**Product:** a driverless pallet stacker that takes pallets from the floor, carries them through the building and sets them on conveyors.

**Who needs it**
- Warehouses and small plants that move pallets all day over the same routes and can't find drivers.

**What it must do**
- Carry 1,200 kg at a load centre of 600 mm. Largest load: 1,250 long, 850 wide, 2,100 mm high.
- Bring the pallet's underside to 1,200 mm above the floor.
- Travel at 5 km/h or more. Climb 2% fully laden.
- Lift the full load at 0.1 m/s or more.
- Stop within 2 m from full speed, fully laden.
- Run 6 hours on a charge. Recharge within 1.5 hours with nobody present.

**What it must fit**
- EN 13698-1 pallets, 1,200 x 800 mm, entered from the short side: opening 100 high and 600 wide, with a middle block of 145 mm.
- Length up to 1,900 mm. No wider than its widest load, 850 mm. Height up to 2,300 mm at any lift height, without load.
- Empty mass up to 900 kg, for goods lifts and mezzanines.

**Where it works**
- Indoors, dry, 5 to 40 °C, among people. ISO 3691-4 applies.
- Concrete floors with hollows up to 5 mm.

**Business**
- 1,000 a year for at least five years.
- Factory cost up to €18,000. Tooling up to €600,000.
- We build warehouse trucks. We have our own machining, welding, painting and assembly, and established suppliers for forgings, plastics, extrusions, castings, gears, sheet metal, hydraulics and electronics.

---

**What the load does to the truck**

The payload weighs 11.8 kN and acts 600 mm ahead of the fork heel. Each fork sees 5.9 kN x 0.6 m = 3.5 kN m at its heel. With truck and load together at about 1,850 kg, rolling resistance of 2% takes 363 N, and a 2% slope takes as much again.

**Wheels under the load**

A counterbalanced truck needs no wheels under the pallet. But 1,300 mm forks leave it 600 mm of body. With its front axle under the mast, the load's lever is 663 mm, and a counterweight can sit about 350 mm behind the axle. It would need 1,200 x 663 / 350 = 2,270 kg just to balance, against a limit of 900.

So two support arms run into the pallet with the forks. Their wheels stand at x 1,300 from the nose and the load centre at x 1,015, inside the wheelbase. The heights under the pallet are tight: 18 floor clearance, 50 arm, 4 gap, 12 heel strap and 6 fork back make 90 mm, in a 100 mm opening. The forks span 570 mm and leave 180 between them for the middle block.

On a level floor, with the load's centre 40 mm to one side, a load wheel takes about 5.9 kN; the bought rollers carry 8.3, for the sake of hollows. The arm is solid bar, 100 x 50, up to the socket that holds its wheel. At x 600, where the frame's spine runs out, 5.9 kN x 700 mm gives about 105 MPa, and the 7.9 kN that a hollow can put on the wheel about 140.

**Lifting 1,270 mm under a 2,300 mm ceiling**

A cylinder that lifted the carriage directly would need a 1,270 stroke and a tube longer than that, and would stand near 2,700 mm when extended. One central ram with two leaf chains needs half the stroke, 635. The mast can then be a single stage that never grows, and the lidar at 2,050 mm is the highest point.

An electric screw would also lift the load, but needs its own holding brake and a long guarded spindle. The cost aim favours the ram, whose oil also has a second job at the drive wheel.

Load and carriage, about 1,310 kg, put 25.7 kN on the ram. On a 50 mm bore that is 131 bar, or about 140 with friction. The relief valve opens at 150 and passes full flow at 165, where the 5 mm tube wall sees 92 MPa. A 2.6 cm³ pump at 3,000 rpm lifts at about 0.125 m/s.

The overhung load puts about 8 kN m into the mast. Over rollers 400 mm apart that is 10 kN each; they are rated at 25. The rails, 90 x 40 channel with 14 mm walls, see about 100 MPa where the cable clips' threads enter the flange.

**Forks that stay 55 mm deep**

A plain 6 mm channel would reach 360 MPa at the heel, past the yield of S355. A 25 mm stiffener, a 15 mm heel plate, a strap and a doubler bring the section to 1.3 million mm⁴, and the lower edge to 3.5 kN m x 35 mm / 1.3 million = 94 MPa. Stiffener and heel plate pass through the carriage plate, so the moment doesn't hang on one weld across its face.

**One driven wheel, pressed down as the load grows**

Two driven wheels could steer by their speeds, but they double motors, gears and controllers. The cost aim settles on one steered drive wheel between two castors.

Five wheels on a hollow floor need one that moves. The castors stay rigid for stability, and the drive unit slides on two struts, 8 mm down and 5 up. The brake's 12 N m becomes 276 N m through 23:1, or 2.4 kN at the tyre. Laden, at a friction of 0.45, that needs about 5.3 kN of tyre load. Springs alone could give it, but only about 4.7 kN rests on the empty truck's front, so they would lift the castors off the floor. Two 30 N/mm springs, 43 mm compressed, and the unit's weight therefore give 3.3 kN, and a 14 mm plunger on the lift's oil line adds 2.0 at full load.

**Torque at the wheel and at the steering**

- Traction: the slope needs 726 N, or 83 N m. A 1.5 kW induction motor gives 95 continuously and 230 at peak. At 3,200 rpm the 230 mm wheel runs at 6 km/h. Taper roller bearings carry its shaft.
- Steering: at a high friction of 0.8, turning on the spot scrubs the tyre with about 0.8 x 5.3 kN x 20 mm = 85 N m. A 300 W motor through 196:1 gives 150, and 300 at peak. A four-point slewing ring carries the unit.

**How the pieces are made**

- Chassis, mast and carriage are S355 plate, bar, tube and channel, cut, folded, drilled and welded. At 1,000 a year this needs jigs but no large tools.
- Gear housing, castor housings and wheel shoes are sand-cast ductile iron. Their pockets would be slow to mill from solid. They need draft, and stock on the machined faces.
- Gears are hobbed; the spur gear and the two motors' pinions are case hardened. Shafts, pins and cylinder pieces are turned.
- The covers are injection moulded, in seven tools. The tooling budget spread over 5,000 trucks is €120 each, and hand-laid covers would cost labour every time. Moulding asks for even walls, draft and rounded inside corners.
- Brackets, shelf and battery case are laser-cut sheet, mostly folded.

Motors, brake, bevel gears, slewing ring, chains, mast rollers, power pack, battery cells, controllers and sensors are bought.

**Seeing people, and stopping for them**

Two 275° scanners hang behind the castors and look through a slot between base plate and covers. No cable crosses it. Scanners and stop buttons reach the safety controller on two channels. It removes drive torque, sets the brake, then opens both contactors.

**Power and moving leads**

Eight 130 Ah cells at 25.6 V hold 3.3 kWh, an average of 555 W over six hours. Charging at 130 A through side contacts takes about an hour.

The steered motor's leads hang in a loop long enough for 95° each way. The carriage's lead runs in an energy chain of 55 mm radius, and the lift hose bends at 90 mm.

**Assembly and service**

The welded frame gets its struts, shoes and castors first. The drive unit is built on the bench and lowered onto the struts. The carriage slides into the rails from above, its rollers shimmed to the measured weldments. Cylinder and chains follow, then electrics, sensor head and covers. The battery slides out forwards once the nose bracket is off, and the drive wheel, turned across, drops out through a bay in the base plate.

**Check against the brief**

- 1,200 kg at 600 mm: static stresses met in arms, rails, forks and cylinder tube, at most about 140 MPa, in the arm's bar, which yields at 335. The heel weld has a finite fatigue life, so it is to be tested and inspected yearly. A crack there drops the load, so the pump controller counts laden lifts by the oil's pressure and refuses more at a safe share of the tested life, until the carriage is replaced. The test must set that number before release. The rails' threaded holes, at about 100 MPa, need a fatigue sum by then too.
- Largest load: fits the 1,300 mm forks. Fully raised, the truck's wheels on one side lift at about 0.1 g, as the sprung drive wheel pushes up in the middle, so raised travel must be slow. Above 300 mm of fork height the safety controller therefore holds travel to 0.3 m/s and steering to 30° a second; a stop in a turn is to be tested there. The brake can give 2.4 kN / 1,850 kg = 0.13 g, so how far the truck tips before it stands has to be worked out first.
- Underside at 1,200 mm: to be tested. Unbent it reaches 1,260; an estimated sag of 38 leaves 1,222 at the far end. With the load wheels in a 5 mm hollow, which costs another 6 there, it is 1,260 - 38 - 6 = 1,216. A stroke of 1,250 would leave only 1,196, so it is 1,270. The pump stops a little short of the top stop, and that and any sag beyond the estimate must fit in the 16 mm.
- Speed: met, 6 km/h against 5. 2% slope: met, 826 N against 726.
- Lift speed: met, 0.125 m/s against 0.1.
- Stop in 2 m: to be tested. About 1.4 m with 0.2 s reaction, 1.6 downhill, if friction reaches 0.45, or 0.48 in a hollow. The empty truck may skid.
- Six hours: to be tested. Laden travel alone takes 363 N x 1.67 m/s = 606 W, over the average of 555, so the routes' duty must be worked out beforehand. Recharge: about 1 hour by calculation, unattended through the side contacts, to be tested. The cells' maker has to confirm 130 A at 5 °C.
- Pallet fit: met, 90 mm in 100, 570 in 600, and 180 for the 145 block.
- Conveyors: open. The arms reach 956 mm past the heel, 540 wide and 78 high, and need free floor under the conveyor; the buyer is to be asked.
- Size: met, 1,715 x 800 x 2,050 mm against 1,900 x 850 x 2,300.
- Mass: about 650 kg, give or take 150; to be weighed.
- 5 mm hollows: met at the drive wheel, with 3 mm left for tyre wear and frame scatter. The four rigid wheels can rock on them. With one castor lifted and the load 40 mm aside, a load wheel takes 5.3 + (2.2 x 0.31 + 11.8 x 0.04) / 0.44 = 7.9 kN. A 700 kg roller carries only 6.9, so the rollers are rated at 850 kg, or 8.3 kN: to be tested. The shoes clear the floor by only 11 mm.
- Temperature and ISO 3691-4: to be tested.
- Cost and tooling: not costed; both must be before release. The single drive unit, single-stage mast, welded frame and moulded covers serve them.

design.py (build123d, millimetres) builds the pieces and their assembly, and ends with product, the parts list, where each made piece names the folder of its shop programs. Its other words: bodies: what moves as one, the first standing still; joins: how the copies of a body hold; joints: a tree, each at 0 in the pose drawn; stops: copies that meet at the end of a range; couples: gears, screws, belts and cables; rolls: how it runs on the floor; springs: their two ends; cables: drawn only; order: each copy with the way it comes from, and how far; show: about six seconds of the product at work; along: threaded on before the wire is fixed; carries: the load of its use; yearly: how many are made in a year; spec: the ratings, loads, sizes and flows of such a product; drives: what moves each axis; tools: tool points with their payload; unit: two parts of one bought reducer or screw. Part 1 of 7:

FILE: design.py
"""Autonomous pallet stacker, 1,200 kg. x runs from the nose to the fork tips, y across, z up from the floor."""

import math
from functools import cache

from build123d import *


# ---------------------------------------------------------------- covers
HALF_WIDTH = 400
NOSE_R = 2400  # the bow of the nose in plan
WALL = 4  # of the moulded covers
COVE = WALL / 2  # the radius in their inside corners
SEAM = 2  # gap between two covers
SLOPE = 21  # the light strip rises towards the mast
STRIP_Z = 1058  # its lower edge, carried on to x = 0
SLOT_TOP = 128  # the covers end above the scan slot
SKIRT_TOP = 320
SKIRT_BACK = 124
SKIRT_PEAK, SKIRT_KNEE = (84, SKIRT_TOP), (SKIRT_BACK, 290)
COVER_DRAFT = 1.5
# Sections of the housing: height at x = 0, tilt, nose x, half width, corner radius
BODY_ROWS = [(95, 0, 0, 400, 120), (650, 0, 0, 400, 120), (750, 6, 4, 400, 120), (850, 11, 9, 400, 120), (940, 17, 16, 399, 120),
             (998, SLOPE, 21, 394, 120), (1033, SLOPE, 25, 384, 118), (STRIP_Z - 1, SLOPE, 33, 371, 112)]
SKIRT_ROWS = [(110, 0, 11, 400, 106), (150, 0, 4, 400, 106), (200, 0, 0, 400, 106), (290, 0, 0, 400, 106), (325, 0, 0, 400, 122), (350, 0, 0, 400, 124)]
NOSE_SEAM = [(100, 322), (100, 770), (119, 1035), (121, 1078), (104, 1104)]  # x, z of the yellow cover's rear edge
NOSE_CORNER_R = 35
NOSE_CAMERA_Z, NOSE_WINDOW = 634, (94, 32)
GRIP_Z, GRIP, GRIP_SCREW_Y = 584, (190, 17), 70  # the recess that hides the yellow cover's screws
SCOOP_AT, SCOOP, SCOOP_TILT, SCOOP_DRAFT = (41, 1058), (90, 110), 38, 15  # the scoop under the light strip: x and z of its floor's middle, its width and length
SKIRT_CUP, SKIRT_SCREW_Y = (44, 20), 250
POST_NOTCH = (20, 172)
SIDE_BACK, SIDE_BACK_LOW = 305, 360  # the side cover ends before the rail, and laps over it lower down
SIDE_STEP_Z = (899, 944)
SIDE_BEVEL_X, SIDE_BEVEL = 318, 28
SIDE_FACET, SIDE_FACET_DEPTH = [(322, 90), (380, 90), (380, 224), (322, 186)], 2.5  # sunk in the bevel's foot
SCANNER_NOTCH = [(161, SLOT_TOP), (189, 157), (255, 157), (279, SLOT_TOP)]
LOW_CUP_X, LOW_CUP = 220, (32, 24)
HIGH_CUP_AT, HIGH_CUP, HIGH_CUP_COVE = (338, 870), (17, 48), 1  # the cove leaves a flat for the washer
LABEL_PANEL, LABEL_DEPTH = [(330, 800), (226, 835), (226, 1015), (330, 1040)], 5
CHARGE_AT, CHARGE_WINDOW = (215, 440), (104, 134)  # charging contacts, on the far side
# The console's own frame lies on the strip's lower edge: u up the slope, w square to it
CONSOLE_PLANE = Plane((0, 0, STRIP_Z), x_dir=(math.cos(math.radians(SLOPE)), 0, math.sin(math.radians(SLOPE))),
                      z_dir=(-math.sin(math.radians(SLOPE)), 0, math.cos(math.radians(SLOPE))))
STRIP_H, STRIP_WALL, STRIP_FLANGE, STRIP_END, STRIP_END_LEAN = 30, 3, 46, 329, 0.06  # the mould shuts between the strip's ends, which lean for it
STRIP_LOW, STRIP_HIGH = (28, 374, 115), (39, 370, 115)  # nose u, half width, corner radius
CONSOLE_WALL, CONSOLE_BACK, CONSOLE_EDGE_R = 3, 338, 12
CONSOLE_COVE, SCREEN_COVE = CONSOLE_WALL / 2, 1  # in its inside corners, and round the screen's seat
CONSOLE_HIGH_W, CONSOLE_HIGH = 130, (89, 290, 85)
DESK_AT, DESK_TILT = (72, 61), 12.5  # a point (u, w) of the face that carries the screen, and its tilt
DESK_PLANE = Plane((DESK_AT[0], 0, DESK_AT[1]), x_dir=(math.cos(math.radians(DESK_TILT)), 0, math.sin(math.radians(DESK_TILT))),
                   z_dir=(-math.sin(math.radians(DESK_TILT)), 0, math.cos(math.radians(DESK_TILT))))
SCREEN_U, SCREEN, SCREEN_LIP, SCREEN_SUNK = 110, (122, 276), 7, 4
KEY_BAND, KEY_AT, KEY_HOLE = 34, (188, -70), 16.5  # the screen's recess runs on above it, and holds the 16 mm key switch
BAY_U, BAY_Y, BAY_W, BAY_DRAFT = (140, 306), 316, 46, 2  # the button bay in each side facet
STOP_AT, RESET_AT, BUTTON_HOLE = (256, 74), (180, 64), 22.5  # 22 mm panel hole to IEC 60947-5-1
CONSOLE_BOSSES = [(u, side * y) for side in (-1, 1) for u, y in ((66, 150), (165, 339), (285, 339))]
BOSS_D, BOSS_HOLE, BOSS_CLEAR, BOSS_DRAFT = 7, 2.9, 4, 0.6  # for 3.5 tapping screws
HEAD_PROFILE = [(103, 1958), (126, 1888), (205, 1851), (274, 1840), (274, 1996)]  # x, z; the underside is an arc through the third
HEAD_HALF, HEAD_TAPER, HEAD_EDGE_R, HEAD_WALL = 118, 4, 16, 3
HEAD_LIP_Z, HEAD_LIP_ANGLE, HEAD_LIP_R, HEAD_LIP_L = 1975, 45, 6, 17  # the back's top leans forward, and rounds off the head's corner
HEAD_BOSSES = [(side * 113, z) for side in (-1, 1) for z in (1886, 1950)]
HEAD_WINDOW = (94, 32)
HEAD_VENT_AT, HEAD_VENT = (238, 1856), (26, 80)  # in the underside
LIDAR_X, LIDAR_BASE, LIDAR_D, LIDAR_Z, HEIGHT = 197, 74, 63, 1960, 2050

# ---------------------------------------------------------------- screws
# Screws into metal, set screws, dowels and the piston rod's threads go in with locking compound
PITCH = {3: 0.5, 4: 0.7, 5: 0.8, 6: 1, 8: 1.25, 10: 1.5, 12: 1.75, 16: 2}  # ISO 261, coarse
CLEAR = {3: 3.4, 4: 4.5, 5: 5.5, 6: 6.6, 8: 9, 10: 11, 12: 13.5, 16: 17.5}  # ISO 273, medium
CAP_HEAD = {3: (5.5, 2.5), 4: (7, 3), 5: (8.5, 4), 6: (10, 5), 8: (13, 6), 10: (16, 8), 12: (18, 10), 16: (24, 14)}  # ISO 4762: head, key
BUTTON_HEAD = {4: (7.6, 2.2, 2.5), 5: (9.5, 2.75, 3), 6: (10.5, 3.3, 4), 8: (14, 4.4, 5), 10: (17.5, 5.5, 6)}  # ISO 7380: head, height, key
NUT = {8: (13, 6.8), 12: (18, 10.8), 16: (19, 3), 18: (24, 4)}  # flats, height: ISO 4032, and the lock nuts of an M16 x 1 switch and an M18 x 1 sensor
CLINCH = {4: (5.4, 7.9, 2), 5: (6.4, 8.7, 2), 6: (8.7, 11, 4)}  # self-clinching nuts: hole, body, height
CLINCH_HOLE = {size: hole for size, (hole, *_) in CLINCH.items()}
CIRCLIP = {8: (7.6, 0.8, 1.5), 10: (9.6, 1, 1.8), 14: (13.4, 1, 2.1), 16: (15.2, 1, 2.2), 25: (23.9, 1.2, 3)}  # DIN 471: groove, thickness, width
KEY = {14: (5, 5, 3), 16: (5, 5, 3), 20: (6, 6, 3.5), 30: (8, 7, 4)}  # DIN 6885: width, height, depth in the shaft
KEY_L = {14: 20, 16: 20, 20: 20, 30: 32}
PIN_PLAY = 0.2  # of a headed pin, along it
BEARING = {6004: (20, 42, 12), 6005: (25, 47, 12), 6204: (20, 47, 14), 30204: (20, 47, 15.25), 32006: (30, 55, 17)}
SEAT_PRESS, JOURNAL_PRESS, LEAD_IN = 0.02, 0.01, 0.8  # housings N7, shafts m5; the chamfer at a seat's mouth
BEARING_SEAT = {number: round(outside - SEAT_PRESS, 2) for number, (_, outside, _) in BEARING.items()}
WASHER, BRACE_WASHER = (6.4, 12, 1.6), (10.5, 20, 2)  # ISO 7089 M6 and M10
WASHER_T = WASHER[2]
ON_FLOOR = (Align.CENTER, Align.CENTER, Align.MIN)
HANGING = (Align.CENTER, Align.CENTER, Align.MAX)
SIDES = (-1, 1)

# ---------------------------------------------------------------- chassis and mast
# The cut edges of chassis, mast and carriage are broken by hand before coating, and drawn square
BASE_Z, BASE_T, BASE_BACK, BASE_CORNER = 45, 30, 278, 110
BASE_TOP = BASE_Z + BASE_T
STEER_X, WHEEL_OPENING_D = 158, 264
WHEEL_BAY = (106, 240)  # steered across, the wheel comes off its spigot here and drops out
ARM_Y, ARM_W, ARM_H, ARM_WALL, ARM_Z, ARM_X = 220, 100, 50, 8, 43, (190, 1248)
ARM_INNER = ARM_Y - ARM_W / 2
ARM_R, ARM_BEVEL = 12, (25, 14)  # corners to EN 10210; the length and angle of the bevel on the arm's end
SOCKET_X = 1135  # the arm is solid up to here, and ends in a welded socket
SHOE_PIN_X, SHOE_SCREW_X, PIN_D = 1195, 1214, 20
PIN_SLIP, PIN_PRESS, PIN_LEAD_IN = 0.02, 0.04, 0.5  # under and over the reamed size; the chamfer that leads the pin in
LOAD_WHEEL_X, LOAD_WHEEL_D, LOAD_WHEEL_W = 1300, 70, 70
AXLE_SCREW_Y, AXLE_SCREW_L = 43, 12  # a set screw from beneath locks the axle
LOAD_SHIM_T, SHOE_PAD_PLAY = 1, 0.1
SHOE_PAD = (32, 50, LOAD_WHEEL_W / 2 + LOAD_SHIM_T + SHOE_PAD_PLAY)  # the milled pads beside the wheel: width, top, and their faces from the middle
SHOE_TONGUE_X, SHOE_PARTING = 1140, 30
SHOE_PROFILE = [(1249, 60), (1262, 60), (1280, 78), (1320, 78), (1349, 42), (1370, 35), (1371, SHOE_PARTING), (1368, 23), (1340, 21), (1318, 11), (1282, 11), (1250, 20), (ARM_X[1], SHOE_PARTING)]
RAIL_X, RAIL_D, RAIL_W, RAIL_WALL, RAIL_Z, MAST_HALF = 307, 90, 40, 14, (122, 1966), 330
RAIL_MID = RAIL_X + RAIL_D / 2
BULKHEAD_T, BULKHEAD_Z = 12, (135, 1200)
BULKHEAD_X = RAIL_X - BULKHEAD_T
SPINE_T, SPINE_X, SPINE_STEP_X, SPINE_TOP = 20, 125, 215, 560
SPINE_Y = ARM_INNER - SPINE_T / 2
# The spine comes down beside the arm, is welded to it along both corners, and runs out on its neutral axis
KEEL_X, KEEL_GAP, KEEL_Z, KEEL_KNEE, KEEL_R, RUN_OUT_X, RUN_OUT_L, RUN_OUT_H = 230, 2, 22, (380, 76), 200, 600, 150, 10
WING_T, WING_MID, WING_FRONT, WING_Y = 25, 235.5, 38, 380
GUSSET_Z, GUSSET_T = 510, 20
NIP_GUARD_Z, NIP_GUARD_T, NIP_GAP = 285, 10, 4
POST_X, POST, POST_TOP = 15, 15, 340
CROSS_T, CROSS_Z, CROSS_HALF = 15, (1845, 1895), 130  # top crossmember: its lower edge in the middle and at the rails
GUARD_T, GUARD_X, GUARD_BACK, GUARD_R = 3, 289, 355, 10
GUARD_Z, GUARD_BROW_Z = (1252, 1902), 1838  # its front closes on the console's back, and to 7 under the crossmember
GUARD_SCREW_X, GUARD_SCREW_Z = 342, (1266, 1578, 1890)
CLIP_Y, MAST_CABLE_Y, CLIP_Z = 298, 311, (1310, 1445, 1580, 1715)
CLIP_THREAD = (5, 8)  # size and depth; it is blind, as the lower roller runs on the flange's other face
MAST_DROP_X = RAIL_X + 16  # behind the bulkhead the mast's leads stay in front of the rollers' caps and screws
RAIL_STOP_Z, RAIL_STOP_T = 1950, 20

# ---------------------------------------------------------------- castors and scanners
CASTOR_AT, CASTOR_TRAIL, CASTOR_D, CASTOR_W = (90, 310), 22, 50, 40
CASTOR_SEAM, CASTOR_BOSS_R, CASTOR_LOW, CASTOR_POCKET_R, CASTOR_ROOF = (115, 225), 62, 27, 55, 62
CASTOR_EDGE_R, CASTOR_FLANGE, CASTOR_SCREWS = 3, (182, 194), [(167, 350), (160, 250), (62, 209)]
CASTOR_SHIM_T = 1.5  # chosen to level the truck
CASTOR_FACE = BASE_Z - CASTOR_SHIM_T
CASTOR_FORK_T, CASTOR_FORK_GAP, CASTOR_FORK_TOP, CASTOR_AXLE_D = 4, 44, 57, 10
THRUST_RACE, THRUST_Z = (60, 85, 5), 61  # needle cage AXK 6085 between two washers: it takes the wheel's load, and the tilt of its trail
SWIVEL_Z, SWIVEL_BOSS = THRUST_Z + THRUST_RACE[2], (70, 79)  # the 6005 above it takes the side load; its boss's diameter and top
SCANNER_AT, SCANNER, SCANNER_HOOD_Z = (222, 330), (100, 96), (80, 130)
SCANNER_SCREWS = [(dx, dy) for dx in (-38, 38) for dy in (-34, 22)]

# ---------------------------------------------------------------- drive unit
WHEEL_D, WHEEL_W, WHEEL_DISC, WHEEL_PCD = 230, 70, (-32, -22), 72
AXLE_Z = WHEEL_D / 2
SHAFT_FLANGE_D, SHAFT_FLANGE_END, SEAL_D = 96, -12, 40
TAPER_AT = (15, 27)  # the backs of the two outer rings, along the axle
CROWN_SHIM_T, DEPTH_SHIM_T, PRELOAD_SHIM_T = 1, 1, 2  # chosen at assembly: the bevel set's backlash, its pinion's depth, and the preload of the pinion's bearings
CROWN_END, CROWN_R, BEVEL_TEETH = 80, (45, 63), (7, 42)
SPUR_MODULE, SPUR_TEETH, SPUR_Z, SPUR_W = 1.5, (19, 73), 253, 20
LAYSHAFT_Y = SPUR_MODULE * sum(SPUR_TEETH) / 2
LAY_BEARING_Z = (186, 294.25)  # the backs of the two outer rings, which face each other
DRUM_R, DRUM_ROOM_R, DRUM_Y, SNOUT_R, SNOUT_Y = 79, 66, (45, 101), 38, -10
COLUMN_R, BOWL_R, BOWL_ROOM_R, BOWL_FLOOR, GEARBOX_TOP = 31, 64, 58.5, 248, 276
WEB_T, WEB_HALF, GEAR_RIB_T = (24, 20), (52, 60, 88), 16  # a web across the column and a rib behind it take the wheel's moments into the flange
OIL_WAY_X, OIL_WAY_D, OIL_LEVEL_Z, OIL_PORT = 35, 11, 261, (10, 1, 10)  # filled to the level plug, the spur gear dips in the oil
AIR_ROOM, AIR_ROOM_Y, AIR_WAY_W = (96, 44, 10), -62, 16  # away from the spur gear; 50 K swell the oil by 24 cm3, to 8 under its roof, where the vent begins
STEM_L, STEM_THREAD_L, STEM_BORE, STEM_HEAD = 40, 18, 4, (16, 20)  # the breather's hollow screw: its head's flats and height
GEARBOX_LID_T = 5
RING_GEAR_Z = GEARBOX_TOP + GEARBOX_LID_T
COVER_T, COVER_PCD, COVER_PILOT_D, COVER_PILOT_L, COVER_O_RING = 5, 146, 136, 7, (132, 2)
GEARBOX_SCREWS = [(side * x, y) for side in SIDES for x, y in ((66, 86), (84, 0), (59, -59))]
GEARBOX_DOWELS = [(side * 74, 50) for side in SIDES]
STEER_MODULE, STEER_TEETH, RING_GEAR_W = 2.5, (17, 104), 22
BACKLASH = 0.08  # of a module
STEER_CENTRES = STEER_MODULE * sum(STEER_TEETH) / 2
STEER_ANGLE = 13.5 * 360 / STEER_TEETH[1]  # steering motor and encoder stand at a tooth gap, to either side
SLEW_Z, SLEW_H, SLEW_BORE, SLEW_SPLIT, SLEW_D, SLEW_PCD = 305, 28, 145, 199, 250, (170, 228)
SLEW_TOP, DECK_RECESS = SLEW_Z + SLEW_H, 3
DECK_Z, DECK_T, DECK_BORE = SLEW_TOP - DECK_RECESS, 20, 204
DECK_TOP = DECK_Z + DECK_T
MOTOR_Z, MOTOR_D, MOTOR_H, MOTOR_PILOT, MOTOR_PCD, MOTOR_FLANGE_T, MOTOR_SHAFT_D = SLEW_Z + 3, 140, 167, 60, 126, 12, 14
MOTOR_PLUG_Y, MOTOR_PLUG_Z, MOTOR_LEAD_PITCH = -87, (448, 473, 508), 14  # the plug hangs under the terminal box
BRAKE_D, BRAKE_H, BRAKE_PCD = 103, 42, 90
STEER_MOTOR_D, STEER_MOTOR_H, STEER_PILOT, STEER_PCD, STEER_SHAFT_D = 62, 190, 40, 52, 16
CARRIER_T, CARRIER_D, CARRIER_LOW, CARRIER_BUSH = 8, 42, 310, (20, 23, 15)  # carries the steering motor's shaft next to its pinion
ENCODER_D, ENCODER_H, ENCODER_PILOT, ENCODER_PCD = 58, 52, 36, 48
STEER_RANGE = 95

# ---------------------------------------------------------------- suspension
# The deck slides on two struts. Two springs of 30 N/mm, 43 short of their free length, and the unit's weight keep 3.3 kN on the tyre, and leave 0.7 kN on each castor.
# A plunger under the lift's oil pressure adds to it as the load does: 5.3 kN at 1,200 kg, with 1.1 kN on each castor.
DROOP, BUMP = 8, 5
STRUT_Y, STRUT_D, STRUT_SPIGOT, STRUT_SCREW = 200, 30, (20, 22), (16, 70)
STRUT_GROUND = STRUT_D - 0.09  # before the chrome, which brings it to e7 for the ISO 3547 bushes
STRUT_FLOAT, BRACE_HOLE = 1.5, 13  # the far strut and both braces find their place from the guide tubes, and are then screwed tight
STRUT_Z, SPINE_STEP_Z = WING_MID + WING_T / 2, DECK_Z - DROOP
SLIDER_D, SLIDER_BORE, SLIDER_Z, SLIDER_BUSH = 45, 32, (262, 500), (STRUT_D, 34, 30)
SPRING_WIRE, SPRING_D, SPRING_COILS, SPRING_FREE, SPRING_L = 8, 65, 7.5, 202, 159
SPRING_SEAT_D, SPRING_SEAT_T = 70, 8
SPRING_Z = DECK_TOP + SPRING_SEAT_T
CAP_Z, CAP_RECESS, CAP_FLANGE_T, CAP_BOSS_D = SLIDER_Z[1] + BUMP, 8, 9, 25
BRACE_Z, BRACE_T, BRACE_SCREWS = GUSSET_Z + GUSSET_T, 12, [(255, 188), (280, 250)]
CAP_TOP = BRACE_Z + BRACE_T + 1
BOOSTER, BOOSTER_GAP, BOOSTER_PORT, PLUNGER_D, PLUNGER_L, PLUNGER_STROKE = (30, 50, 80), 10, (10, 12, 65), 14, 40, 20  # the wheel pressure cylinder; its hose end's diameter, length and height
BOOSTER_X, BOOSTER_Z = BULKHEAD_X - BOOSTER[0] / 2, DECK_TOP + BOOSTER_GAP
BOOSTER_SCREWS = [(side * 16, BOOSTER_Z + 35) for side in SIDES]
BOOSTER_HOSE_AT = (62, BOOSTER_Z + BOOSTER_PORT[2])

# ---------------------------------------------------------------- lift
FORK_LOW, LIFT_STROKE, FORK_TOP = 90, 1270, 880
RAM_OUT = (FORK_TOP - FORK_LOW) / 2
HEEL_X, FORK_L, FORK_W, FORK_H, FORK_T, FORK_SPAN = 415, 1300, 195, 55, 6, 570  # passes the 100 x 600 entry of an EN 13698-1 pallet, and clears its middle block
FORK_Y = (FORK_SPAN - FORK_W) / 2
FORK_BEND_R, TIP_L, TIP_END, TIP_PLATE_T = 8, 235, (60, 38), 8  # the rounded nose is a flat plate that carries the sensor
RIB_Y, RIB_T, RIB_D, RIB_R = 134.5, 25, 40, 4  # the stiffener passes through the carriage plate and rises behind it in one piece
HEEL_PLATE_T, HEEL_PLATE_L = 15, 450
HEEL_PLATE_Y, RIB_OUTER = RIB_Y - (RIB_T + HEEL_PLATE_T) / 2, RIB_Y + RIB_T / 2
DOUBLER_T, DOUBLER_L, HEEL_STRAP, HEEL_STRAP_TAPER, HEEL_STRAP_BEVEL = 6, 700, (380, 98, 12), 200, 2
KEEL_NOTCH, KEEL_NOTCH_Z = 27, (-7, 15)  # the lowered carriage clears the spines: the notch's width, and its top in the plate and in the heel block
DOUBLER_Y = FORK_Y + FORK_W / 2 - FORK_T - DOUBLER_T / 2
CARRIAGE_T, CARRIAGE_HALF, CARRIAGE_H, CARRIAGE_WAIST = 15, 320, 517, 45
CARRIAGE_X = HEEL_X - CARRIAGE_T
CARRIAGE_WINDOW = (470, 320)
CHEEK_X, CHEEK_Y, CHEEK_T, CHEEK_TOE, ROLLER_Z, ROLLER_D, ROLLER_W, ROLLER_Y = RAIL_MID - 32, 273, 12, 10, (80, 480), 61.5, 22, 289
STUB_D, STUB_L, STUB_FLAT, STUB_THREAD, ROLLER_CAP = 30, 14, 13, (12, 18), (42, 11, 3)  # the flat keeps the side roller upright; the cap's diameter, height and recess
ROLLER_SHIM_T = 3  # 0 to 6, chosen for each roller to suit the welded mast and carriage
SIDE_ROLLER, SIDE_PLAY, WEB_Y = (8, 20, 10), 0.3, MAST_HALF - RAIL_WALL
ANCHOR_BAR_Z, ANCHOR_BAR_T, ANCHOR_BAR_D = 110, 20, 32
FORK_CAMERA_Z, LOAD_SWITCH_AT, FORK_CABLE_AT, WIRE_EYE_Z = -22, (80, 22), (101, -30), 300
FORK_CABLE_HOLE = 8
RAM_X, BORE, TUBE_D, ROD_D, SEAT_Z, SEAT_T, PEDESTAL, PEDESTAL_WALL = 354, 50, 60, 35, 375, 20, 60, 8
FOOT_H, FOOT_SPIGOT, PISTON_H, GLAND_IN, GLAND_OUT, PORT_Z, PORT_ANGLE = 45, 5, 50, 35, 20, 22, 105
TUBE_L = FOOT_SPIGOT + PISTON_H + LIFT_STROKE / 2 + GLAND_IN
TUBE_Z = SEAT_Z + FOOT_H
GLAND_SEAT, GLAND_THREAD, GLAND_CORE, ROD_THREAD, ROD_STUB = 50.5, (54, 1.5, 18), 52.4, (24, 2), 28
WELD_GROOVE = (4, 3)  # depth, and width to either side; the seam stays below the tube's outside
ROD_L = TUBE_L + GLAND_OUT + 5 - FOOT_SPIGOT - PISTON_H
PISTON_Z = TUBE_Z + FOOT_SPIGOT + RAM_OUT
CROSSHEAD, CROSS_PIN_H, CROSS_PIN_D = (50, 76, 100), 57, 25
KEEPER, KEEPER_SCREWS = (50, 140, 5), [(0, -22), (0, 22)]  # 3.5 over the chains' backs, so that a slack chain stays in its pulley
CROSSHEAD_Z = PISTON_Z + PISTON_H + ROD_L
PULLEY_Z = CROSSHEAD_Z + CROSS_PIN_H
CHAIN_Y, CHAIN_R, CHAIN_H, CHAIN_PITCH, PULLEY_D, PULLEY_W = 54, 34, 11, 12.7, 76, 28
# The carriage's lead hangs in an energy chain behind the bulkhead, and bends at nine times its diameter
DRAG_X, DRAG_Y, DRAG_R, DRAG_D, DRAG_LEAD_D = 325, -191, 55, 22, 6
DRAG_FIXED_Z, DRAG_MOVING_Z, DRAG_LOOP_Z = 1030, 460, 375 + RAM_OUT
DRAG_END, DRAG_SCREWS = (25, 50, 24), (32, 44)  # its end bracket: width, height, the clamp's height; the screws above its foot
GUIDE_Z, GUIDE_T = 955, 20
ANCHOR_D, ANCHOR_H, ANCHOR_SHANK, ANCHOR_SLOT, ANCHOR_EYE, ANCHOR_PIN_D, ANCHOR_LIFT = 22, 34, 60, (10, 22), 23, 8, 22
HOSE_D, HOSE_R = 16, 90  # the lift's hose, DN 10 to EN 857 1SC, and its least bend radius
WIRE_Y, WIRE_BOX_Z, WIRE_CABLE_AT = 237, 175, (205, 280)  # the draw wire runs clear of the rollers' screws
REFERENCE_AT, REFERENCE_GAP = (-276, 360), 4  # the switch faces a cheek's edge while the forks are under 300, and only then are its outputs on

# ---------------------------------------------------------------- electrics
SHELF_T, SHELF_FRONT, SHELF_HALF, SHELF_SCREW_X = 4, 25, 176, (250, 282)
NOSE_BRACKET_HALF, NOSE_BRACKET_SCREWS = 90, [(52, -60), (52, 60)]  # with the bracket off, the battery slides out over the shelf's edge
LEAD_CLAMP_AT, LEAD_CLAMP, LEAD_CLAMP_SCREWS = (86, -186), (62, 36, 20), [(68, -167), (104, -167)]
STAY_X, STAY_Y, STAY_TRIM = (120, 140), 390, (6, 8)  # the shelf's arms back up the side covers' front edges; their trim's cushion and grip
CELL, CELLS, CELL_POLES = (174, 36, 205), 8, 123  # prismatic LFP cell, 3.2 V, 130 Ah
CASE_T, CASE_H, CASE_EAR, CELL_GAP = 3, 240, 30, 4
SEPARATOR_T, LINER_T = 0.5, 2  # both are cut from self-adhesive sheet
CELL_PITCH = CELL[1] + SEPARATOR_T
CASE_D, CASE_W = CELL[0] + 2 * CELL_GAP, CELLS * CELL_PITCH - SEPARATOR_T + 2 * (CASE_T + CELL_GAP)
HANDLE_H, HAND_SLOT = 54, (110, 30)
CASE_Z = SPINE_TOP + SHELF_T
CELL_X = BULKHEAD_X - CASE_T - CASE_D / 2
CELL_Z = CASE_Z + CASE_T + LINER_T
CELL_PAD, CELL_PAD_Z, HOLD_DOWN, HOLD_DOWN_AT = (140, 100, 6), 695, (30, 120, 42), (170, 80)  # foam, squeezed by 29 to 33%
STACK_PAD = (140, 195, 6)  # presses on the end cells' faces, and gives as the cells swell
CONNECTOR_AT, CONNECTOR, CONNECTOR_POLES = (-95, 728), (58, 56, 30), 26  # the battery connector: where its halves meet; a half's length, height and depth
CASE_SCREW_Y, CASE_LID_SCREWS = 110, (40, 200)
PANEL_T, COOLER_Y, COOLER_Z = 8, (-386, -182), (596, 1060)
COOLER_SCREWS = [(y, z) for y in (-194, -276) for z in (608, 1048)]
PANEL_HALF, PANEL_Z = 174, (850, 1140)
PANEL_SCREWS = [(side * 163, z) for side in SIDES for z in (862, 1002)]
PANEL_X = BULKHEAD_X - PANEL_T
# Bought boxes: y and z of the middle, width, height, depth; then how many terminals stand in the upper, the lower and the middle row
TRACTION_BOX, STEERING_BOX = (-300, 712, 120, 155, 55, 6, 5), (-300, 872, 110, 100, 45, 2, 3, 2)
CONTACTORS, FUSE = [(y, 990, 56, 60, 80, 2, 1) for y in (-275, -335)], (-215, 985, 40, 76, 36, 2, 0)
STEERING_FUSE, CONTROL_FUSE, MANAGER = (-212, 760, 36, 60, 30, 2, 0), (-212, 872, 36, 60, 30, 2, 0), (80, 700, 110, 120, 30, 2, 4)
COMPUTER, SAFETY_BOX = (-72, 1075, 180, 96, 55, 0, 8), (98, 1075, 112, 96, 70, 7, 7, 7)
SWITCH_BOX, CONVERTER = (-110, 928, 84, 100, 36, 2, 5), (112, 928, 70, 110, 36, 2, 1)
HORN, CHARGE_RELAY = (-272, 420, 60, 60, 35, 0, 1), (285, 325, 56, 60, 80, 2, 1)
FORK_IO_BOX = (-75, 40, 56, 48, 12, 2, 3)  # on the carriage
BOX_EAR, BOX_FOOT, TERMINAL_IN, TERMINAL_H, TERMINAL_ROWS = 7, 5, 16, 10, (1, -1, 0)
IO_BOARD_AT, IO_BOARD, IO_HOLES, BOARD_T, SPACER_H = (2, 930), (120, 90), (110, 80), 1.6, 6
IO_INLET, IO_OUTLETS = (-46, 0), [(x, y) for y in (30, -30) for x in (-22, 6, 34)]
LED_BOARD, LED_HOLES, LED_PLUG_X = (160, 22), 150, 63
LED_PLACES = [(95, side * 100, -90) for side in SIDES] + [(225, side * 316, 90 + 90 * side) for side in SIDES]  # u, y, and the turn that points the lamps at the strip
TOP_PLATE_T, TOP_PLATE_HALF, TOP_FLANGE, TOP_SCREW = 3, 364, (270, 40), (160, 1168)
TOP_PLATE_W = STRIP_H - STRIP_WALL - TOP_PLATE_T
NOSE_TAB_U, NOSE_TAB_Y, NOSE_TAB, NOSE_TAB_ANGLE, TOP_PAD, POST_PAD = 63.5, 90, (40, 62), 58, (16, 6), (12, 4)  # rubber pads back up the yellow cover's ends
CORBEL_Y, CORBEL_T, CORBEL_U, CORBEL_LOW = 291, 8, (185, 295), 1090
CAMERA, CAMERA_EARS = (90, 28, 19), 108
CONTACT, CONTACT_GAP, CHARGE_BLOCK_T, CHARGE_BRACKET_T = (80, 36, 10), 54, 20, 5
CONTACT_POST, CONTACT_SPIGOT = (16, 30), 12  # a copper post takes the current through the block
CHARGE_SCREWS = [(dx, dz) for dx in (-38, 38) for dz in (-56, 56)]
CHARGE_FOOT_SCREWS = [(y, CHARGE_AT[1] + dz) for y in (276,) for dz in (-45, 45)]
CABLE_HOLES = [(side * 250, 1110, 24) for side in SIDES] + [(-200, 1085, 16), (*WIRE_CABLE_AT, 16), (*BOOSTER_HOSE_AT, 16)]  # through the bulkhead: y, z, diameter
PUMP_BLOCK, PUMP_D, PUMP_SCREW_Y = (122, 110, 70), 115, (212, 268)
PUMP_AT = (BULKHEAD_X - PUMP_BLOCK[0] / 2, 245, 790)
HEAD_BACK_T, NECK, NECK_Z, NECK_SCREWS = 3, (150, 84), 1910, (58, 24)
HEAD_CABLE_AT, HEAD_CABLE_HOLE = (90, 1862), 24
BRACKET_T, BRACKET_HALF, LIDAR_SCREW = 4, 66, 30
LOAD_CAMERA_AT = (180, 1880)


# ================================================================ shared features
def polar(radius, angle):
    return radius * math.cos(math.radians(angle)), radius * math.sin(math.radians(angle))


def circle_of(pcd, count, start=0):
    return [polar(pcd / 2, start + k * 360 / count) for k in range(count)]


def around(centre, places):
    return [(centre[0] + x, centre[1] + y) for x, y in places]


def facing(x, y, z, way, x_dir=None):
    """A place whose z axis points the given way."""
    return Plane((x, y, z), x_dir=x_dir or ((0, 1, 0) if abs(way[0]) > 0.9 else (1, 0, 0)), z_dir=way).location


UP, DOWN, FORE, AFT, NEAR, FAR = (0, 0, 1), (0, 0, -1), (-1, 0, 0), (1, 0, 0), (0, -1, 0), (0, 1, 0)


def turned(*points):
    """A body of revolution about z, from its half section (radius, z)."""
    with BuildPart() as body:
        with BuildSketch(Plane.XZ):
            with BuildLine():
                Polyline(*points, close=True)
            make_face()
        revolve(axis=Axis.Z)
    return body.part


def sleeve(inner, outer, length, edge=0.0):
    r, big = inner / 2, outer / 2
    if not edge:
        return turned((r, 0), (big, 0), (big, length), (r, length))
    return turned((r, 0), (big - edge, 0), (big, edge), (big, length - edge), (big - edge, length), (r, length))


def drilled(diameter, depth):
    return turned((0, 0), (diameter / 2, 0), (diameter / 2, -depth), (0, -depth - diameter / 2 * math.tan(math.radians(31))))


def tapped(size, depth, pitch=None):
    """A blind thread that runs down from z = 0, with the tap drill's hole and point beneath it."""
    pitch = pitch or PITCH[size]
    core, floor = round(size - pitch + 0.001, 1) / 2, -depth - 3 * pitch
    return turned((0, 0), (size / 2, 0), (size / 2, -depth), (core, -depth), (core, floor), (0, floor - core * math.tan(math.radians(31))))


def outline(*points, rounded=()):
    """A flat polygon; rounded lists (corner number, radius)."""
    with BuildSketch() as flat:
        with BuildLine():
            Polyline(*points, close=True)
        make_face()
        for k, radius in rounded:
            fillet(flat.vertices().sort_by_distance((*points[k], 0))[0], radius)
    face = flat.sketch.face()
    return face if face.normal_at().Z > 0 else -face


def mirrored(half):
    """The corners of an outline that is symmetric about its first axis."""
    return [*half, *((a, -b) for a, b in reversed(half))]


def holes(diameter, places):
    with BuildSketch() as pattern:
        with Locations(*places):
            Circle(diameter / 2)
    return pattern.sketch


def bend_planes(thickness, start, end, angle, radius):
    """For a flange on the base's edge from start to end (metal to the left): the bend's section, its axis and the leg's plane."""
    along = (Vector(*end) - Vector(*start)).normalized()
    out = Vector(along.Y, -along.X, 0)
    axis = Axis(Vector(*start, radius + thickness if angle > 0 else -radius), -along * math.copysign(1, angle))
    flat = Plane(Vector(*end), x_dir=-along, z_dir=(0, 0, 1))
    section = Plane((Vector(*start) + Vector(*end)) / 2 + Vector(0, 0, thickness / 2), x_dir=along, z_dir=out)
    hinge = Location(axis.position) * Location((0, 0, 0), axis.direction, abs(angle)) * Location(-axis.position)
    return section, axis, Plane(hinge * flat.location)


def folded(thickness, base, flanges):
    """A sheet piece: its base lies on z = 0; each flange is (start, end, angle, inner radius, leg), the leg drawn with x from the edge's end to its start."""
    with BuildPart() as sheet:
        extrude(base, thickness, dir=UP)
        for start, end, angle, radius, leg in flanges:
            section, axis, leg_plane = bend_planes(thickness, start, end, angle, radius)
            with BuildSketch(section):
                Rectangle(math.dist(start, end), thickness)
            revolve(axis=axis, revolution_arc=abs(angle))
            with BuildSketch(leg_plane):
                add(leg)
            extrude(amount=thickness)
    return sheet.part


def gear_face(module, teeth):
    """Involute teeth of 20 degrees, as a hob leaves them, with a tooth on +x."""
    pressure, pitch = math.radians(20), module * teeth / 2
    base, root, tip = pitch * math.cos(pressure), pitch - 1.25 * module, pitch + module
    involute = lambda r: math.tan(a := math.acos(min(base / r, 1))) - a
    half = lambda r: math.degrees((math.pi / 2 - BACKLASH) / teeth + involute(pitch) - involute(r))
    low = max(base, pitch - 0.9 * module)
    flank = [(r, half(r)) for r in (low + (tip - low) * k / 4 for k in range(5))]
    foot = min(flank[0][1] + math.degrees(0.22 * module / root), 175 / teeth)
    edges = []
    for k in range(teeth):
        at = lambda r, a: polar(r, k * 360 / teeth + a)
        for side in SIDES:
            edges.append(Edge.make_spline([at(r, side * a) for r, a in flank]))
            edges.append(Edge.make_three_point_arc(at(low, side * flank[0][1]), at(root + 0.3 * (low - root), side * (0.72 * flank[0][1] + 0.28 * foot)), at(root, side * foot)))
        edges.append(Edge.make_three_point_arc(at(tip, -flank[-1][1]), at(tip, 0), at(tip, flank[-1][1])))
        edges.append(Edge.make_three_point_arc(at(root, foot), at(root, 180 / teeth), at(root, 360 / teeth - foot)))
    face = Face(Wire(edges))
    return face if face.normal_at().Z > 0 else -face


def hub_keyway_to(shaft):
    width, height, depth = KEY[shaft]
    return shaft / 2 + height - depth + 0.3


def keyed_bore(shaft):
    """A hub's bore with its keyway on +x, to DIN 6885."""
    with BuildSketch() as bore:
        Circle(shaft / 2)
        Rectangle(hub_keyway_to(shaft), KEY[shaft][0], align=(Align.MIN, Align.CENTER))
    return bore.sketch


def key_seat(shaft):
    """The floor of a shaft's keyway: on +x, its middle at z = 0."""
    return facing(shaft / 2 - KEY[shaft][2], 0, 0, AFT, UP)


def keyway(shaft):
    width, height, _ = KEY[shaft]
    with BuildPart() as way:
        with BuildSketch(Plane(key_seat(shaft))):
            SlotOverall(KEY_L[shaft], width)
        extrude(amount=height)
    return way.part


def groove(shaft, z, way=1, oversize=0):
    """The corners of a circlip groove whose working flank is at z, for a half section that runs upwards."""
    floor, thickness, _ = CIRCLIP[shaft]
    low, high = sorted((z, z + way * (thickness + 0.1)))
    rim = (shaft + oversize) / 2
    return [(rim, low), (floor / 2, low), (floor / 2, high), (rim, high)]


# ================================================================ standard parts
def screw(size, length, head, key, socket_top):
    edge = 0.075 * size
    with BuildPart() as body:
        add(turned((0, -length), (size / 2 - edge, -length), (size / 2, edge - length), *head))
        with BuildSketch(Plane.XY.offset(socket_top)):
            RegularPolygon(key / 2, 6, major_radius=False)
        extrude(amount=-0.42 * size, mode=Mode.SUBTRACT)
    return body.part


@cache
def make_cap_screw(size, length):
    head, key = CAP_HEAD[size]
    return screw(size, length, [(size / 2, 0), (head / 2, 0), (head / 2, 0.9 * size), (head / 2 - 0.1 * size, size), (0, size)], key, size)


@cache
def make_button_screw(size, length):
    head, height, key = BUTTON_HEAD[size]
    return screw(size, length, [(size / 2, 0), (head / 2, 0), (head / 2, 0.15 * height), (0.42 * head, 0.58 * height), (0.24 * head, height), (0, height)], key, height)


@cache
def make_countersunk_screw(size, length):
    return screw(size, length, [(size / 2, -0.62 * size), (1.12 * size, 0), (0, 0)], BUTTON_HEAD[size][2], 0)


def countersink(size):
    """The seat of an ISO 10642 head, down from z = 0."""
    return turned((0, 0), (1.12 * size, 0), (0, -1.12 * size))


def make_set_screw(size, length):
    return screw(size, length, [(size / 2, 0), (0, 0)], size / 2, 0)


def make_screw_plug():
    return screw(10, 8, [(5, 0), (7, 0), (7, 3), (0, 3)], 5, 3)


def make_taper_plug():
    """DIN 906, M10 x 1; it seals in its thread."""
    return screw(10, 8, [(5, 0), (0, 0)], 5, 0)


def make_breather():
    with BuildPart() as breather:
        add(turned((2, -8), (5, -8), (5, 5), (6.5, 5), (6.5, 12), (5.5, 13), (0, 13), (0, 10), (2, 10)))
        with BuildSketch():
            RegularPolygon(13 / 2, 6, major_radius=False)
            Circle(2, mode=Mode.SUBTRACT)
        extrude(amount=4)
        with Locations(facing(0, 0, 8, AFT)):
            Cylinder(1, 14, mode=Mode.SUBTRACT)
    return breather.part


def make_plain_bush(shaft, outside, length):
    """Wrapped, lined with PTFE, to ISO 3547."""
    return sleeve(shaft + 0.06, outside, length, 0.5)


@cache
def make_tapping_screw(length):
    with BuildPart() as body:
        add(turned((0, -length), (0.35, -length), (1.75, 2.8 - length), (1.75, 0), (3.3, 0), (3.3, 1.7), (2.25, 2.9), (0, 2.9)))
        with Locations((0, 0, 2.9)):
            for turn in (0, 90):
                Box(3.8, 0.8, 1.6, rotation=(0, 0, turn), align=HANGING, mode=Mode.SUBTRACT)
    return body.part


@cache
def make_nut(size):
    flats, height = NUT[size]
    with BuildPart() as nut:
        with BuildSketch():
            RegularPolygon(flats / 2, 6, major_radius=False, rotation=30)
            Circle(size / 2, mode=Mode.SUBTRACT)
        extrude(amount=height)
    return nut.part


def make_clinch_nut(size):
    """Its body stands on z = 0, its shank is pressed into the sheet."""
    shank, body, height = CLINCH[size]
    return turned((size / 2, -0.9), (shank / 2, -0.9), (shank / 2, 0), (body / 2, 0), (body / 2, height), (size / 2, height))


def make_rubber_pad(diameter, height):
    """Self-adhesive on z = 0."""
    return turned((0, 0), (diameter / 2, 0), (0.42 * diameter, -height), (0, -height))


def headed_pin(diameter, grip, oversize=-0.06):
    """Its head bears on z = 0; a circlip holds its other end."""
    r, head, end = (diameter + oversize) / 2, diameter / 2 + 2, grip + PIN_PLAY + 3
    return turned((0, -2), (head - 0.5, -2), (head, -1.5), (head, 0), (r, 0), *groove(diameter, grip + PIN_PLAY, oversize=oversize), (r, end - 0.5), (r - 0.5, end), (0, end))


def make_key(shaft):
    width, height, _ = KEY[shaft]
    with BuildPart() as key:
        with BuildSketch():
            SlotOverall(KEY_L[shaft], width)
        extrude(amount=height)
        chamfer(key.faces().sort_by(Axis.Z)[0].edges() + key.faces().sort_by(Axis.Z)[-1].edges(), 0.3)
    return key.part


def make_dowel(diameter, length):
    r, edge = diameter / 2, diameter / 10
    return turned((0, 0), (r - edge, 0), (r, edge), (r, length - edge), (r - edge, length), (0, length))


@cache
def make_circlip(shaft):
    floor, thickness, width = CIRCLIP[shaft]
    with BuildPart() as ring:
        with BuildSketch():
            with Locations((0, 0.15 * width)):
                Circle(floor / 2 + 0.85 * width)
            Circle(floor / 2, mode=Mode.SUBTRACT)
            Rectangle(shaft / 6, shaft, align=(Align.CENTER, Align.MAX), mode=Mode.SUBTRACT)
        extrude(amount=thickness)
    return ring.part


@cache
def make_bearing_inner(number):
    bore, outside, width = BEARING[number]
    return sleeve(bore, bore + 0.32 * (outside - bore), width)


@cache
def make_bearing_outer(number):
    bore, outside, width = BEARING[number]
    return sleeve(bore + 0.32 * (outside - bore) + 0.6, outside, width, 0.3)


def make_taper_inner():
    """32006 cone with its rollers; the outer ring's back lies on z = 0."""
    bore, _, width = BEARING[32006]
    return turned((bore / 2, 0), (18, 0), (18, 1), (22.7, 1), (26.1, 13), (26.1, 14.5), (20.5, 14.5), (20.5, width), (bore / 2, width))


def make_taper_outer():
    outside = BEARING[32006][1]
    return turned((22.5, 0), (outside / 2 - 0.5, 0), (outside / 2, 0.5), (outside / 2, 13), (26.2, 13))


# 30204, from its data sheet: the widths of cone and cup, its rollers, and the angles of the cup's track and of the rollers' axes, which meet at the apex
CONE_W, CUP_W, TAPER_ROLLER, TAPER_ROLLERS, TRACK_ANGLE, ROLLER_LEAN, APEX_Z, ROLLER_REACH = 14, 12, 6.3, 14, 13.134, 11.067, -77.809, 87.262

def make_pinion_cone():
    """With its rollers and cage; the cup's back lies on z = 0."""
    bore, outside, width = BEARING[30204]
    taper, lean = math.radians(TRACK_ANGLE - ROLLER_LEAN), math.radians(ROLLER_LEAN)
    low, high, length = width - 0.87 * CONE_W, width - 0.19 * CONE_W, 0.68 * CONE_W
    small, large = ((z - APEX_Z) * math.tan(lean - taper) + 0.05 for z in (low, high))
    cage, flare, strip, rib = (bore + outside) / 4 + 0.2 * TAPER_ROLLER, 0.41 * CONE_W * math.tan(lean), 0.12 * TAPER_ROLLER, 0.35 * TAPER_ROLLER
    with BuildPart() as cone:
        with Locations((0, 0, (low + high) / 2)):
            Cone(cage - flare, cage + flare, 0.82 * CONE_W)
            Cone(cage - flare - strip, cage + flare - strip, 0.82 * CONE_W, mode=Mode.SUBTRACT)
        with Locations(*[Rot(0, 0, 360 * k / TAPER_ROLLERS) * Pos(0, 0, APEX_Z) * Rot(0, ROLLER_LEAN, 0) * Pos(0, 0, ROLLER_REACH) for k in range(TAPER_ROLLERS)]):
            Cone((ROLLER_REACH - length / 2) * math.tan(taper), (ROLLER_REACH + length / 2) * math.tan(taper), length)
        add(turned((bore / 2, width - CONE_W), (small + strip, width - CONE_W), (small + strip, low), (small, low), (large, high), (large + rib, high), (large + rib, width), (bore / 2, width)))
        fillet(cone.edges().filter_by(GeomType.CIRCLE).group_by(Axis.Z)[-1].sort_by(SortBy.RADIUS)[0], 1)
    return cone.part


def make_pinion_cup():
    small, large = ((z - APEX_Z) * math.tan(math.radians(TRACK_ANGLE)) + 0.04 for z in (0, CUP_W))
    with BuildPart() as cup:
        Cylinder(BEARING[30204][1] / 2, CUP_W, align=ON_FLOOR)
        fillet(cup.edges().filter_by(GeomType.CIRCLE).sort_by(Axis.Z)[0], 1)
        Cone(small, large, CUP_W, align=ON_FLOOR, mode=Mode.SUBTRACT)
    return cup.part


LOCK_NUT = (20, 32, 6)  # KM4: M20 x 1, outside, height


def make_lock_nut():
    with BuildPart() as nut:
        add(sleeve(*LOCK_NUT, 1))
        with PolarLocations(LOCK_NUT[1] / 2, 4):
            Box(4, 4, LOCK_NUT[2], align=ON_FLOOR, mode=Mode.SUBTRACT)
    return nut.part


def make_lip_seal(shaft, outside, width):
    r, big = shaft / 2, outside / 2
    return turned((r, 0), (big, 0), (big, width), (big - 1.5, width), (big - 1.5, 2), (r + 1.5, 2), (r + 1.5, width - 1), (r, width - 1))


def make_u_cup(bore, outside, height, squeeze=0):
    """Its heel lies on z = 0, its lips open towards the pressure; they stand out by the squeeze, a share of the wall."""
    r, wall = bore / 2, (outside - bore) / 2
    half = [(0.3, 1), (0.12, 1), (-squeeze, 0.82), (0.05, 0.4), (0.02, 0.06), (0.07, 0)]
    return turned(*[(r + a * wall, b * height) for a, b in ((0.5, 0.57), *half, *((1 - a, b) for a, b in reversed(half)))])


def make_grommet(hole, plate, lip=3):
    """For a plate that lies on z = 0."""
    r = hole / 2
    return turned((r - 2, -2), (r + lip, -2), (r + lip, 0), (r, 0), (r, plate), (r + lip, plate), (r + lip, plate + 2), (r - 2, plate + 2))


def make_o_ring(bore, cord):
    with BuildPart() as ring:
        Torus((bore + cord) / 2, cord / 2)
    return ring.part


# ================================================================ covers
def plan(nose, half, corner, back, inset=0):
    """The housing's outline in plan: a bowed nose, round corners, straight sides."""
    nose, half, corner, bow = nose + inset, half - inset, corner - inset, NOSE_R - inset
    turn = math.asin((half - corner) / (bow - corner))
    x = nose + bow - (bow - corner) * math.cos(turn)
    on_corner = lambda a, side: (x - corner * math.cos(a), side * (half - corner + corner * math.sin(a)))
    with BuildSketch() as outline:
        with BuildLine():
            ThreePointArc(on_corner(turn, -1), (nose, 0), on_corner(turn, 1))
            for side in (-1, 1):
                ThreePointArc(on_corner(turn, side), on_corner(turn / 2 + math.pi / 4, side), (x, side * half))
            Polyline((x, half), (back, half), (back, -half), (x, -half))
        make_face()
    return outline.sketch.face()


def eased(rows, z):
    """The row at height z, on curves through the given rows that never overshoot them."""
    rates = [[(v - u) / (b[0] - a[0]) for u, v in zip(a, b)] for a, b in zip(rows, rows[1:])]
    slopes = [rates[0], *([2 * p * q / (p + q) if p * q > 0 else 0 for p, q in zip(a, b)] for a, b in zip(rates, rates[1:])), rates[-1]]
    if z >= rows[-1][0]:
        return [v + s * (z - rows[-1][0]) for v, s in zip(rows[-1], slopes[-1])]
    k = max([i for i, row in enumerate(rows) if row[0] <= z], default=0)
    h = rows[k + 1][0] - rows[k][0]
    t = (z - rows[k][0]) / h
    return [(1 + 2 * t) * (1 - t) ** 2 * a + t * (1 - t) ** 2 * h * p + t * t * (3 - 2 * t) * b + t * t * (t - 1) * h * q
            for a, b, p, q in zip(rows[k], rows[k + 1], slopes[k], slopes[k + 1])]


def lofted(rows, count, wall):
    """The housing through its rows; with a wall, the room inside it, which runs on past the top."""
    low, high, sections = rows[0][0] - bool(wall), rows[-1][0] + 2 * bool(wall), []
    for k in range(count):
        z, tilt, nose, half, corner = eased(rows, low + (high - low) * k / (count - 1))
        lean = math.atan(eased(rows, z + 0.5)[3] - eased(rows, z - 0.5)[3])
        plane = Plane.XY.offset(z).rotated((0, -tilt, 0))
        sections.append(plane * plan(nose / math.cos(math.radians(tilt)), half, corner, 420 + 2 * wall, wall / math.cos(lean * 0.9)))
    with BuildPart() as body:
        loft(sections)
    return body.part


@cache
def housing(wall=0):
    return lofted(BODY_ROWS, 30, wall)


def across(points, half=500, rounded=()):
    """A side view (x, z), drawn right across the truck."""
    with BuildPart() as prism:
        with BuildSketch(Plane.XZ) as view:
            with BuildLine():
                Polyline(*points, close=True)
            make_face()
            for at, radius in rounded:
                fillet(view.vertices().sort_by_distance((*at, 0))[0], radius)
        extrude(amount=half, both=True)
    return prism.part


def cup(floor, size, depth, grow=0, radius=6, draft=COVER_DRAFT, cove=0):
    """A drafted recess that opens from the plane of its floor, which the cove rounds; grow gives the wall's other face."""
    with BuildPart() as recess:
        for height in (-grow, depth):
            flare = grow + height * math.tan(math.radians(draft))
            with BuildSketch(floor.offset(height)):
                RectangleRounded(size[0] + 2 * flare, size[1] + 2 * flare, radius + flare)
        loft(ruled=True)
        if cove:
            fillet(recess.faces().sort_by(Axis(floor.origin, floor.z_dir))[0].edges(), cove + grow)
    return recess.part


def facing_nose(x, y, z):
    return Plane((x, y, z), x_dir=(0, -1, 0), z_dir=(-1, 0, 0))


def facing_side(x, y, z):
    return Plane((x, y, z), x_dir=(1, 0, 0), z_dir=(0, math.copysign(1, y), 0))


def drafted(diameter, length, sign):
    """A boss (1) that widens from its end at z = 0, or its cored hole (-1) that narrows."""
    return turned((0, 0), (diameter / 2, 0), (diameter / 2 + sign * length * math.tan(math.radians(BOSS_DRAFT)), length), (0, length))


def moulded(outer, room):
    """A moulding is what lies within its outer form and within the room that the core leaves."""
    with BuildPart() as piece:
        add(outer)
        add(room, mode=Mode.INTERSECT)
    return piece.part


@cache
def nose_cover_forms():
    floor = facing_nose(SHELF_FRONT - WALL, 0, GRIP_Z)
    scoop = Plane((SCOOP_AT[0], 0, SCOOP_AT[1]), x_dir=NEAR, z_dir=(-math.cos(math.radians(SCOOP_TILT)), 0, math.sin(math.radians(SCOOP_TILT))))
    with BuildPart() as outer:
        add(housing())
        add(cup(floor, GRIP, 50, cove=COVE), mode=Mode.SUBTRACT)
        add(cup(scoop, SCOOP, 50, draft=SCOOP_DRAFT, cove=COVE), mode=Mode.SUBTRACT)
    with BuildPart() as inner:
        add(housing(WALL))
        for recess in (cup(floor, GRIP, 50, WALL, cove=COVE), cup(scoop, SCOOP, 50, WALL, draft=SCOOP_DRAFT, cove=COVE)):
            add(recess, mode=Mode.SUBTRACT)
            fillet(inner.edges(Select.NEW), COVE)
    with BuildPart() as room:
        add(across([(-20, SKIRT_TOP - 0.5), *NOSE_SEAM, (-20, NOSE_SEAM[-1][1] + 20)], rounded=[(NOSE_SEAM[0], NOSE_CORNER_R), (NOSE_SEAM[1], 1500), (NOSE_SEAM[3], 30)]))
        add(inner.part, mode=Mode.SUBTRACT)
        add(cup(facing_nose(-5, 0, NOSE_CAMERA_Z).reverse(), NOSE_WINDOW, 20, radius=4), mode=Mode.SUBTRACT)
        with BuildSketch(floor):
            with Locations((-GRIP_SCREW_Y, 0), (GRIP_SCREW_Y, 0)):
                Circle(CLEAR[6] / 2)
        extrude(amount=WALL + 1, both=True, mode=Mode.SUBTRACT)
    return outer.part, room.part


def make_nose_cover():
    return moulded(*nose_cover_forms())


@cache
def skirt_forms():
    floors = [facing_nose(WING_FRONT - WALL, side * SKIRT_SCREW_Y, WING_MID) for side in (-1, 1)]
    with BuildPart() as outer:
        add(lofted(SKIRT_ROWS, 14, 0))
        add(across([(-20, SKIRT_TOP - 2.5), (500, SKIRT_TOP + 10), (500, 400), (-20, 400)]), mode=Mode.SUBTRACT)
        for floor in floors:
            add(cup(floor, SKIRT_CUP, 50, cove=COVE), mode=Mode.SUBTRACT)
    with BuildPart() as inner:
        add(lofted(SKIRT_ROWS, 14, WALL))
        for floor in floors:
            add(cup(floor, SKIRT_CUP, 50, WALL, cove=COVE), mode=Mode.SUBTRACT)
            fillet(inner.edges(Select.NEW), COVE)
    with BuildPart() as room:
        add(across([(-20, SLOT_TOP - 0.5), (SKIRT_BACK, SLOT_TOP + 2.5), SKIRT_KNEE, (SKIRT_PEAK[0] - 8, SKIRT_PEAK[1] + 6), (-20, SKIRT_TOP + 6)]))
        add(inner.part, mode=Mode.SUBTRACT)
        add(cup(facing_nose(-5, 0, SLOT_TOP).reverse(), (POST_NOTCH[0], 2 * (POST_NOTCH[1] - SLOT_TOP)), 25), mode=Mode.SUBTRACT)
        for floor in floors:
            with BuildSketch(floor):
                Circle(CLEAR[6] / 2)
            extrude(amount=WALL + 1, both=True, mode=Mode.SUBTRACT)
    return outer.part, room.part


def make_skirt():
    return moulded(*skirt_forms())
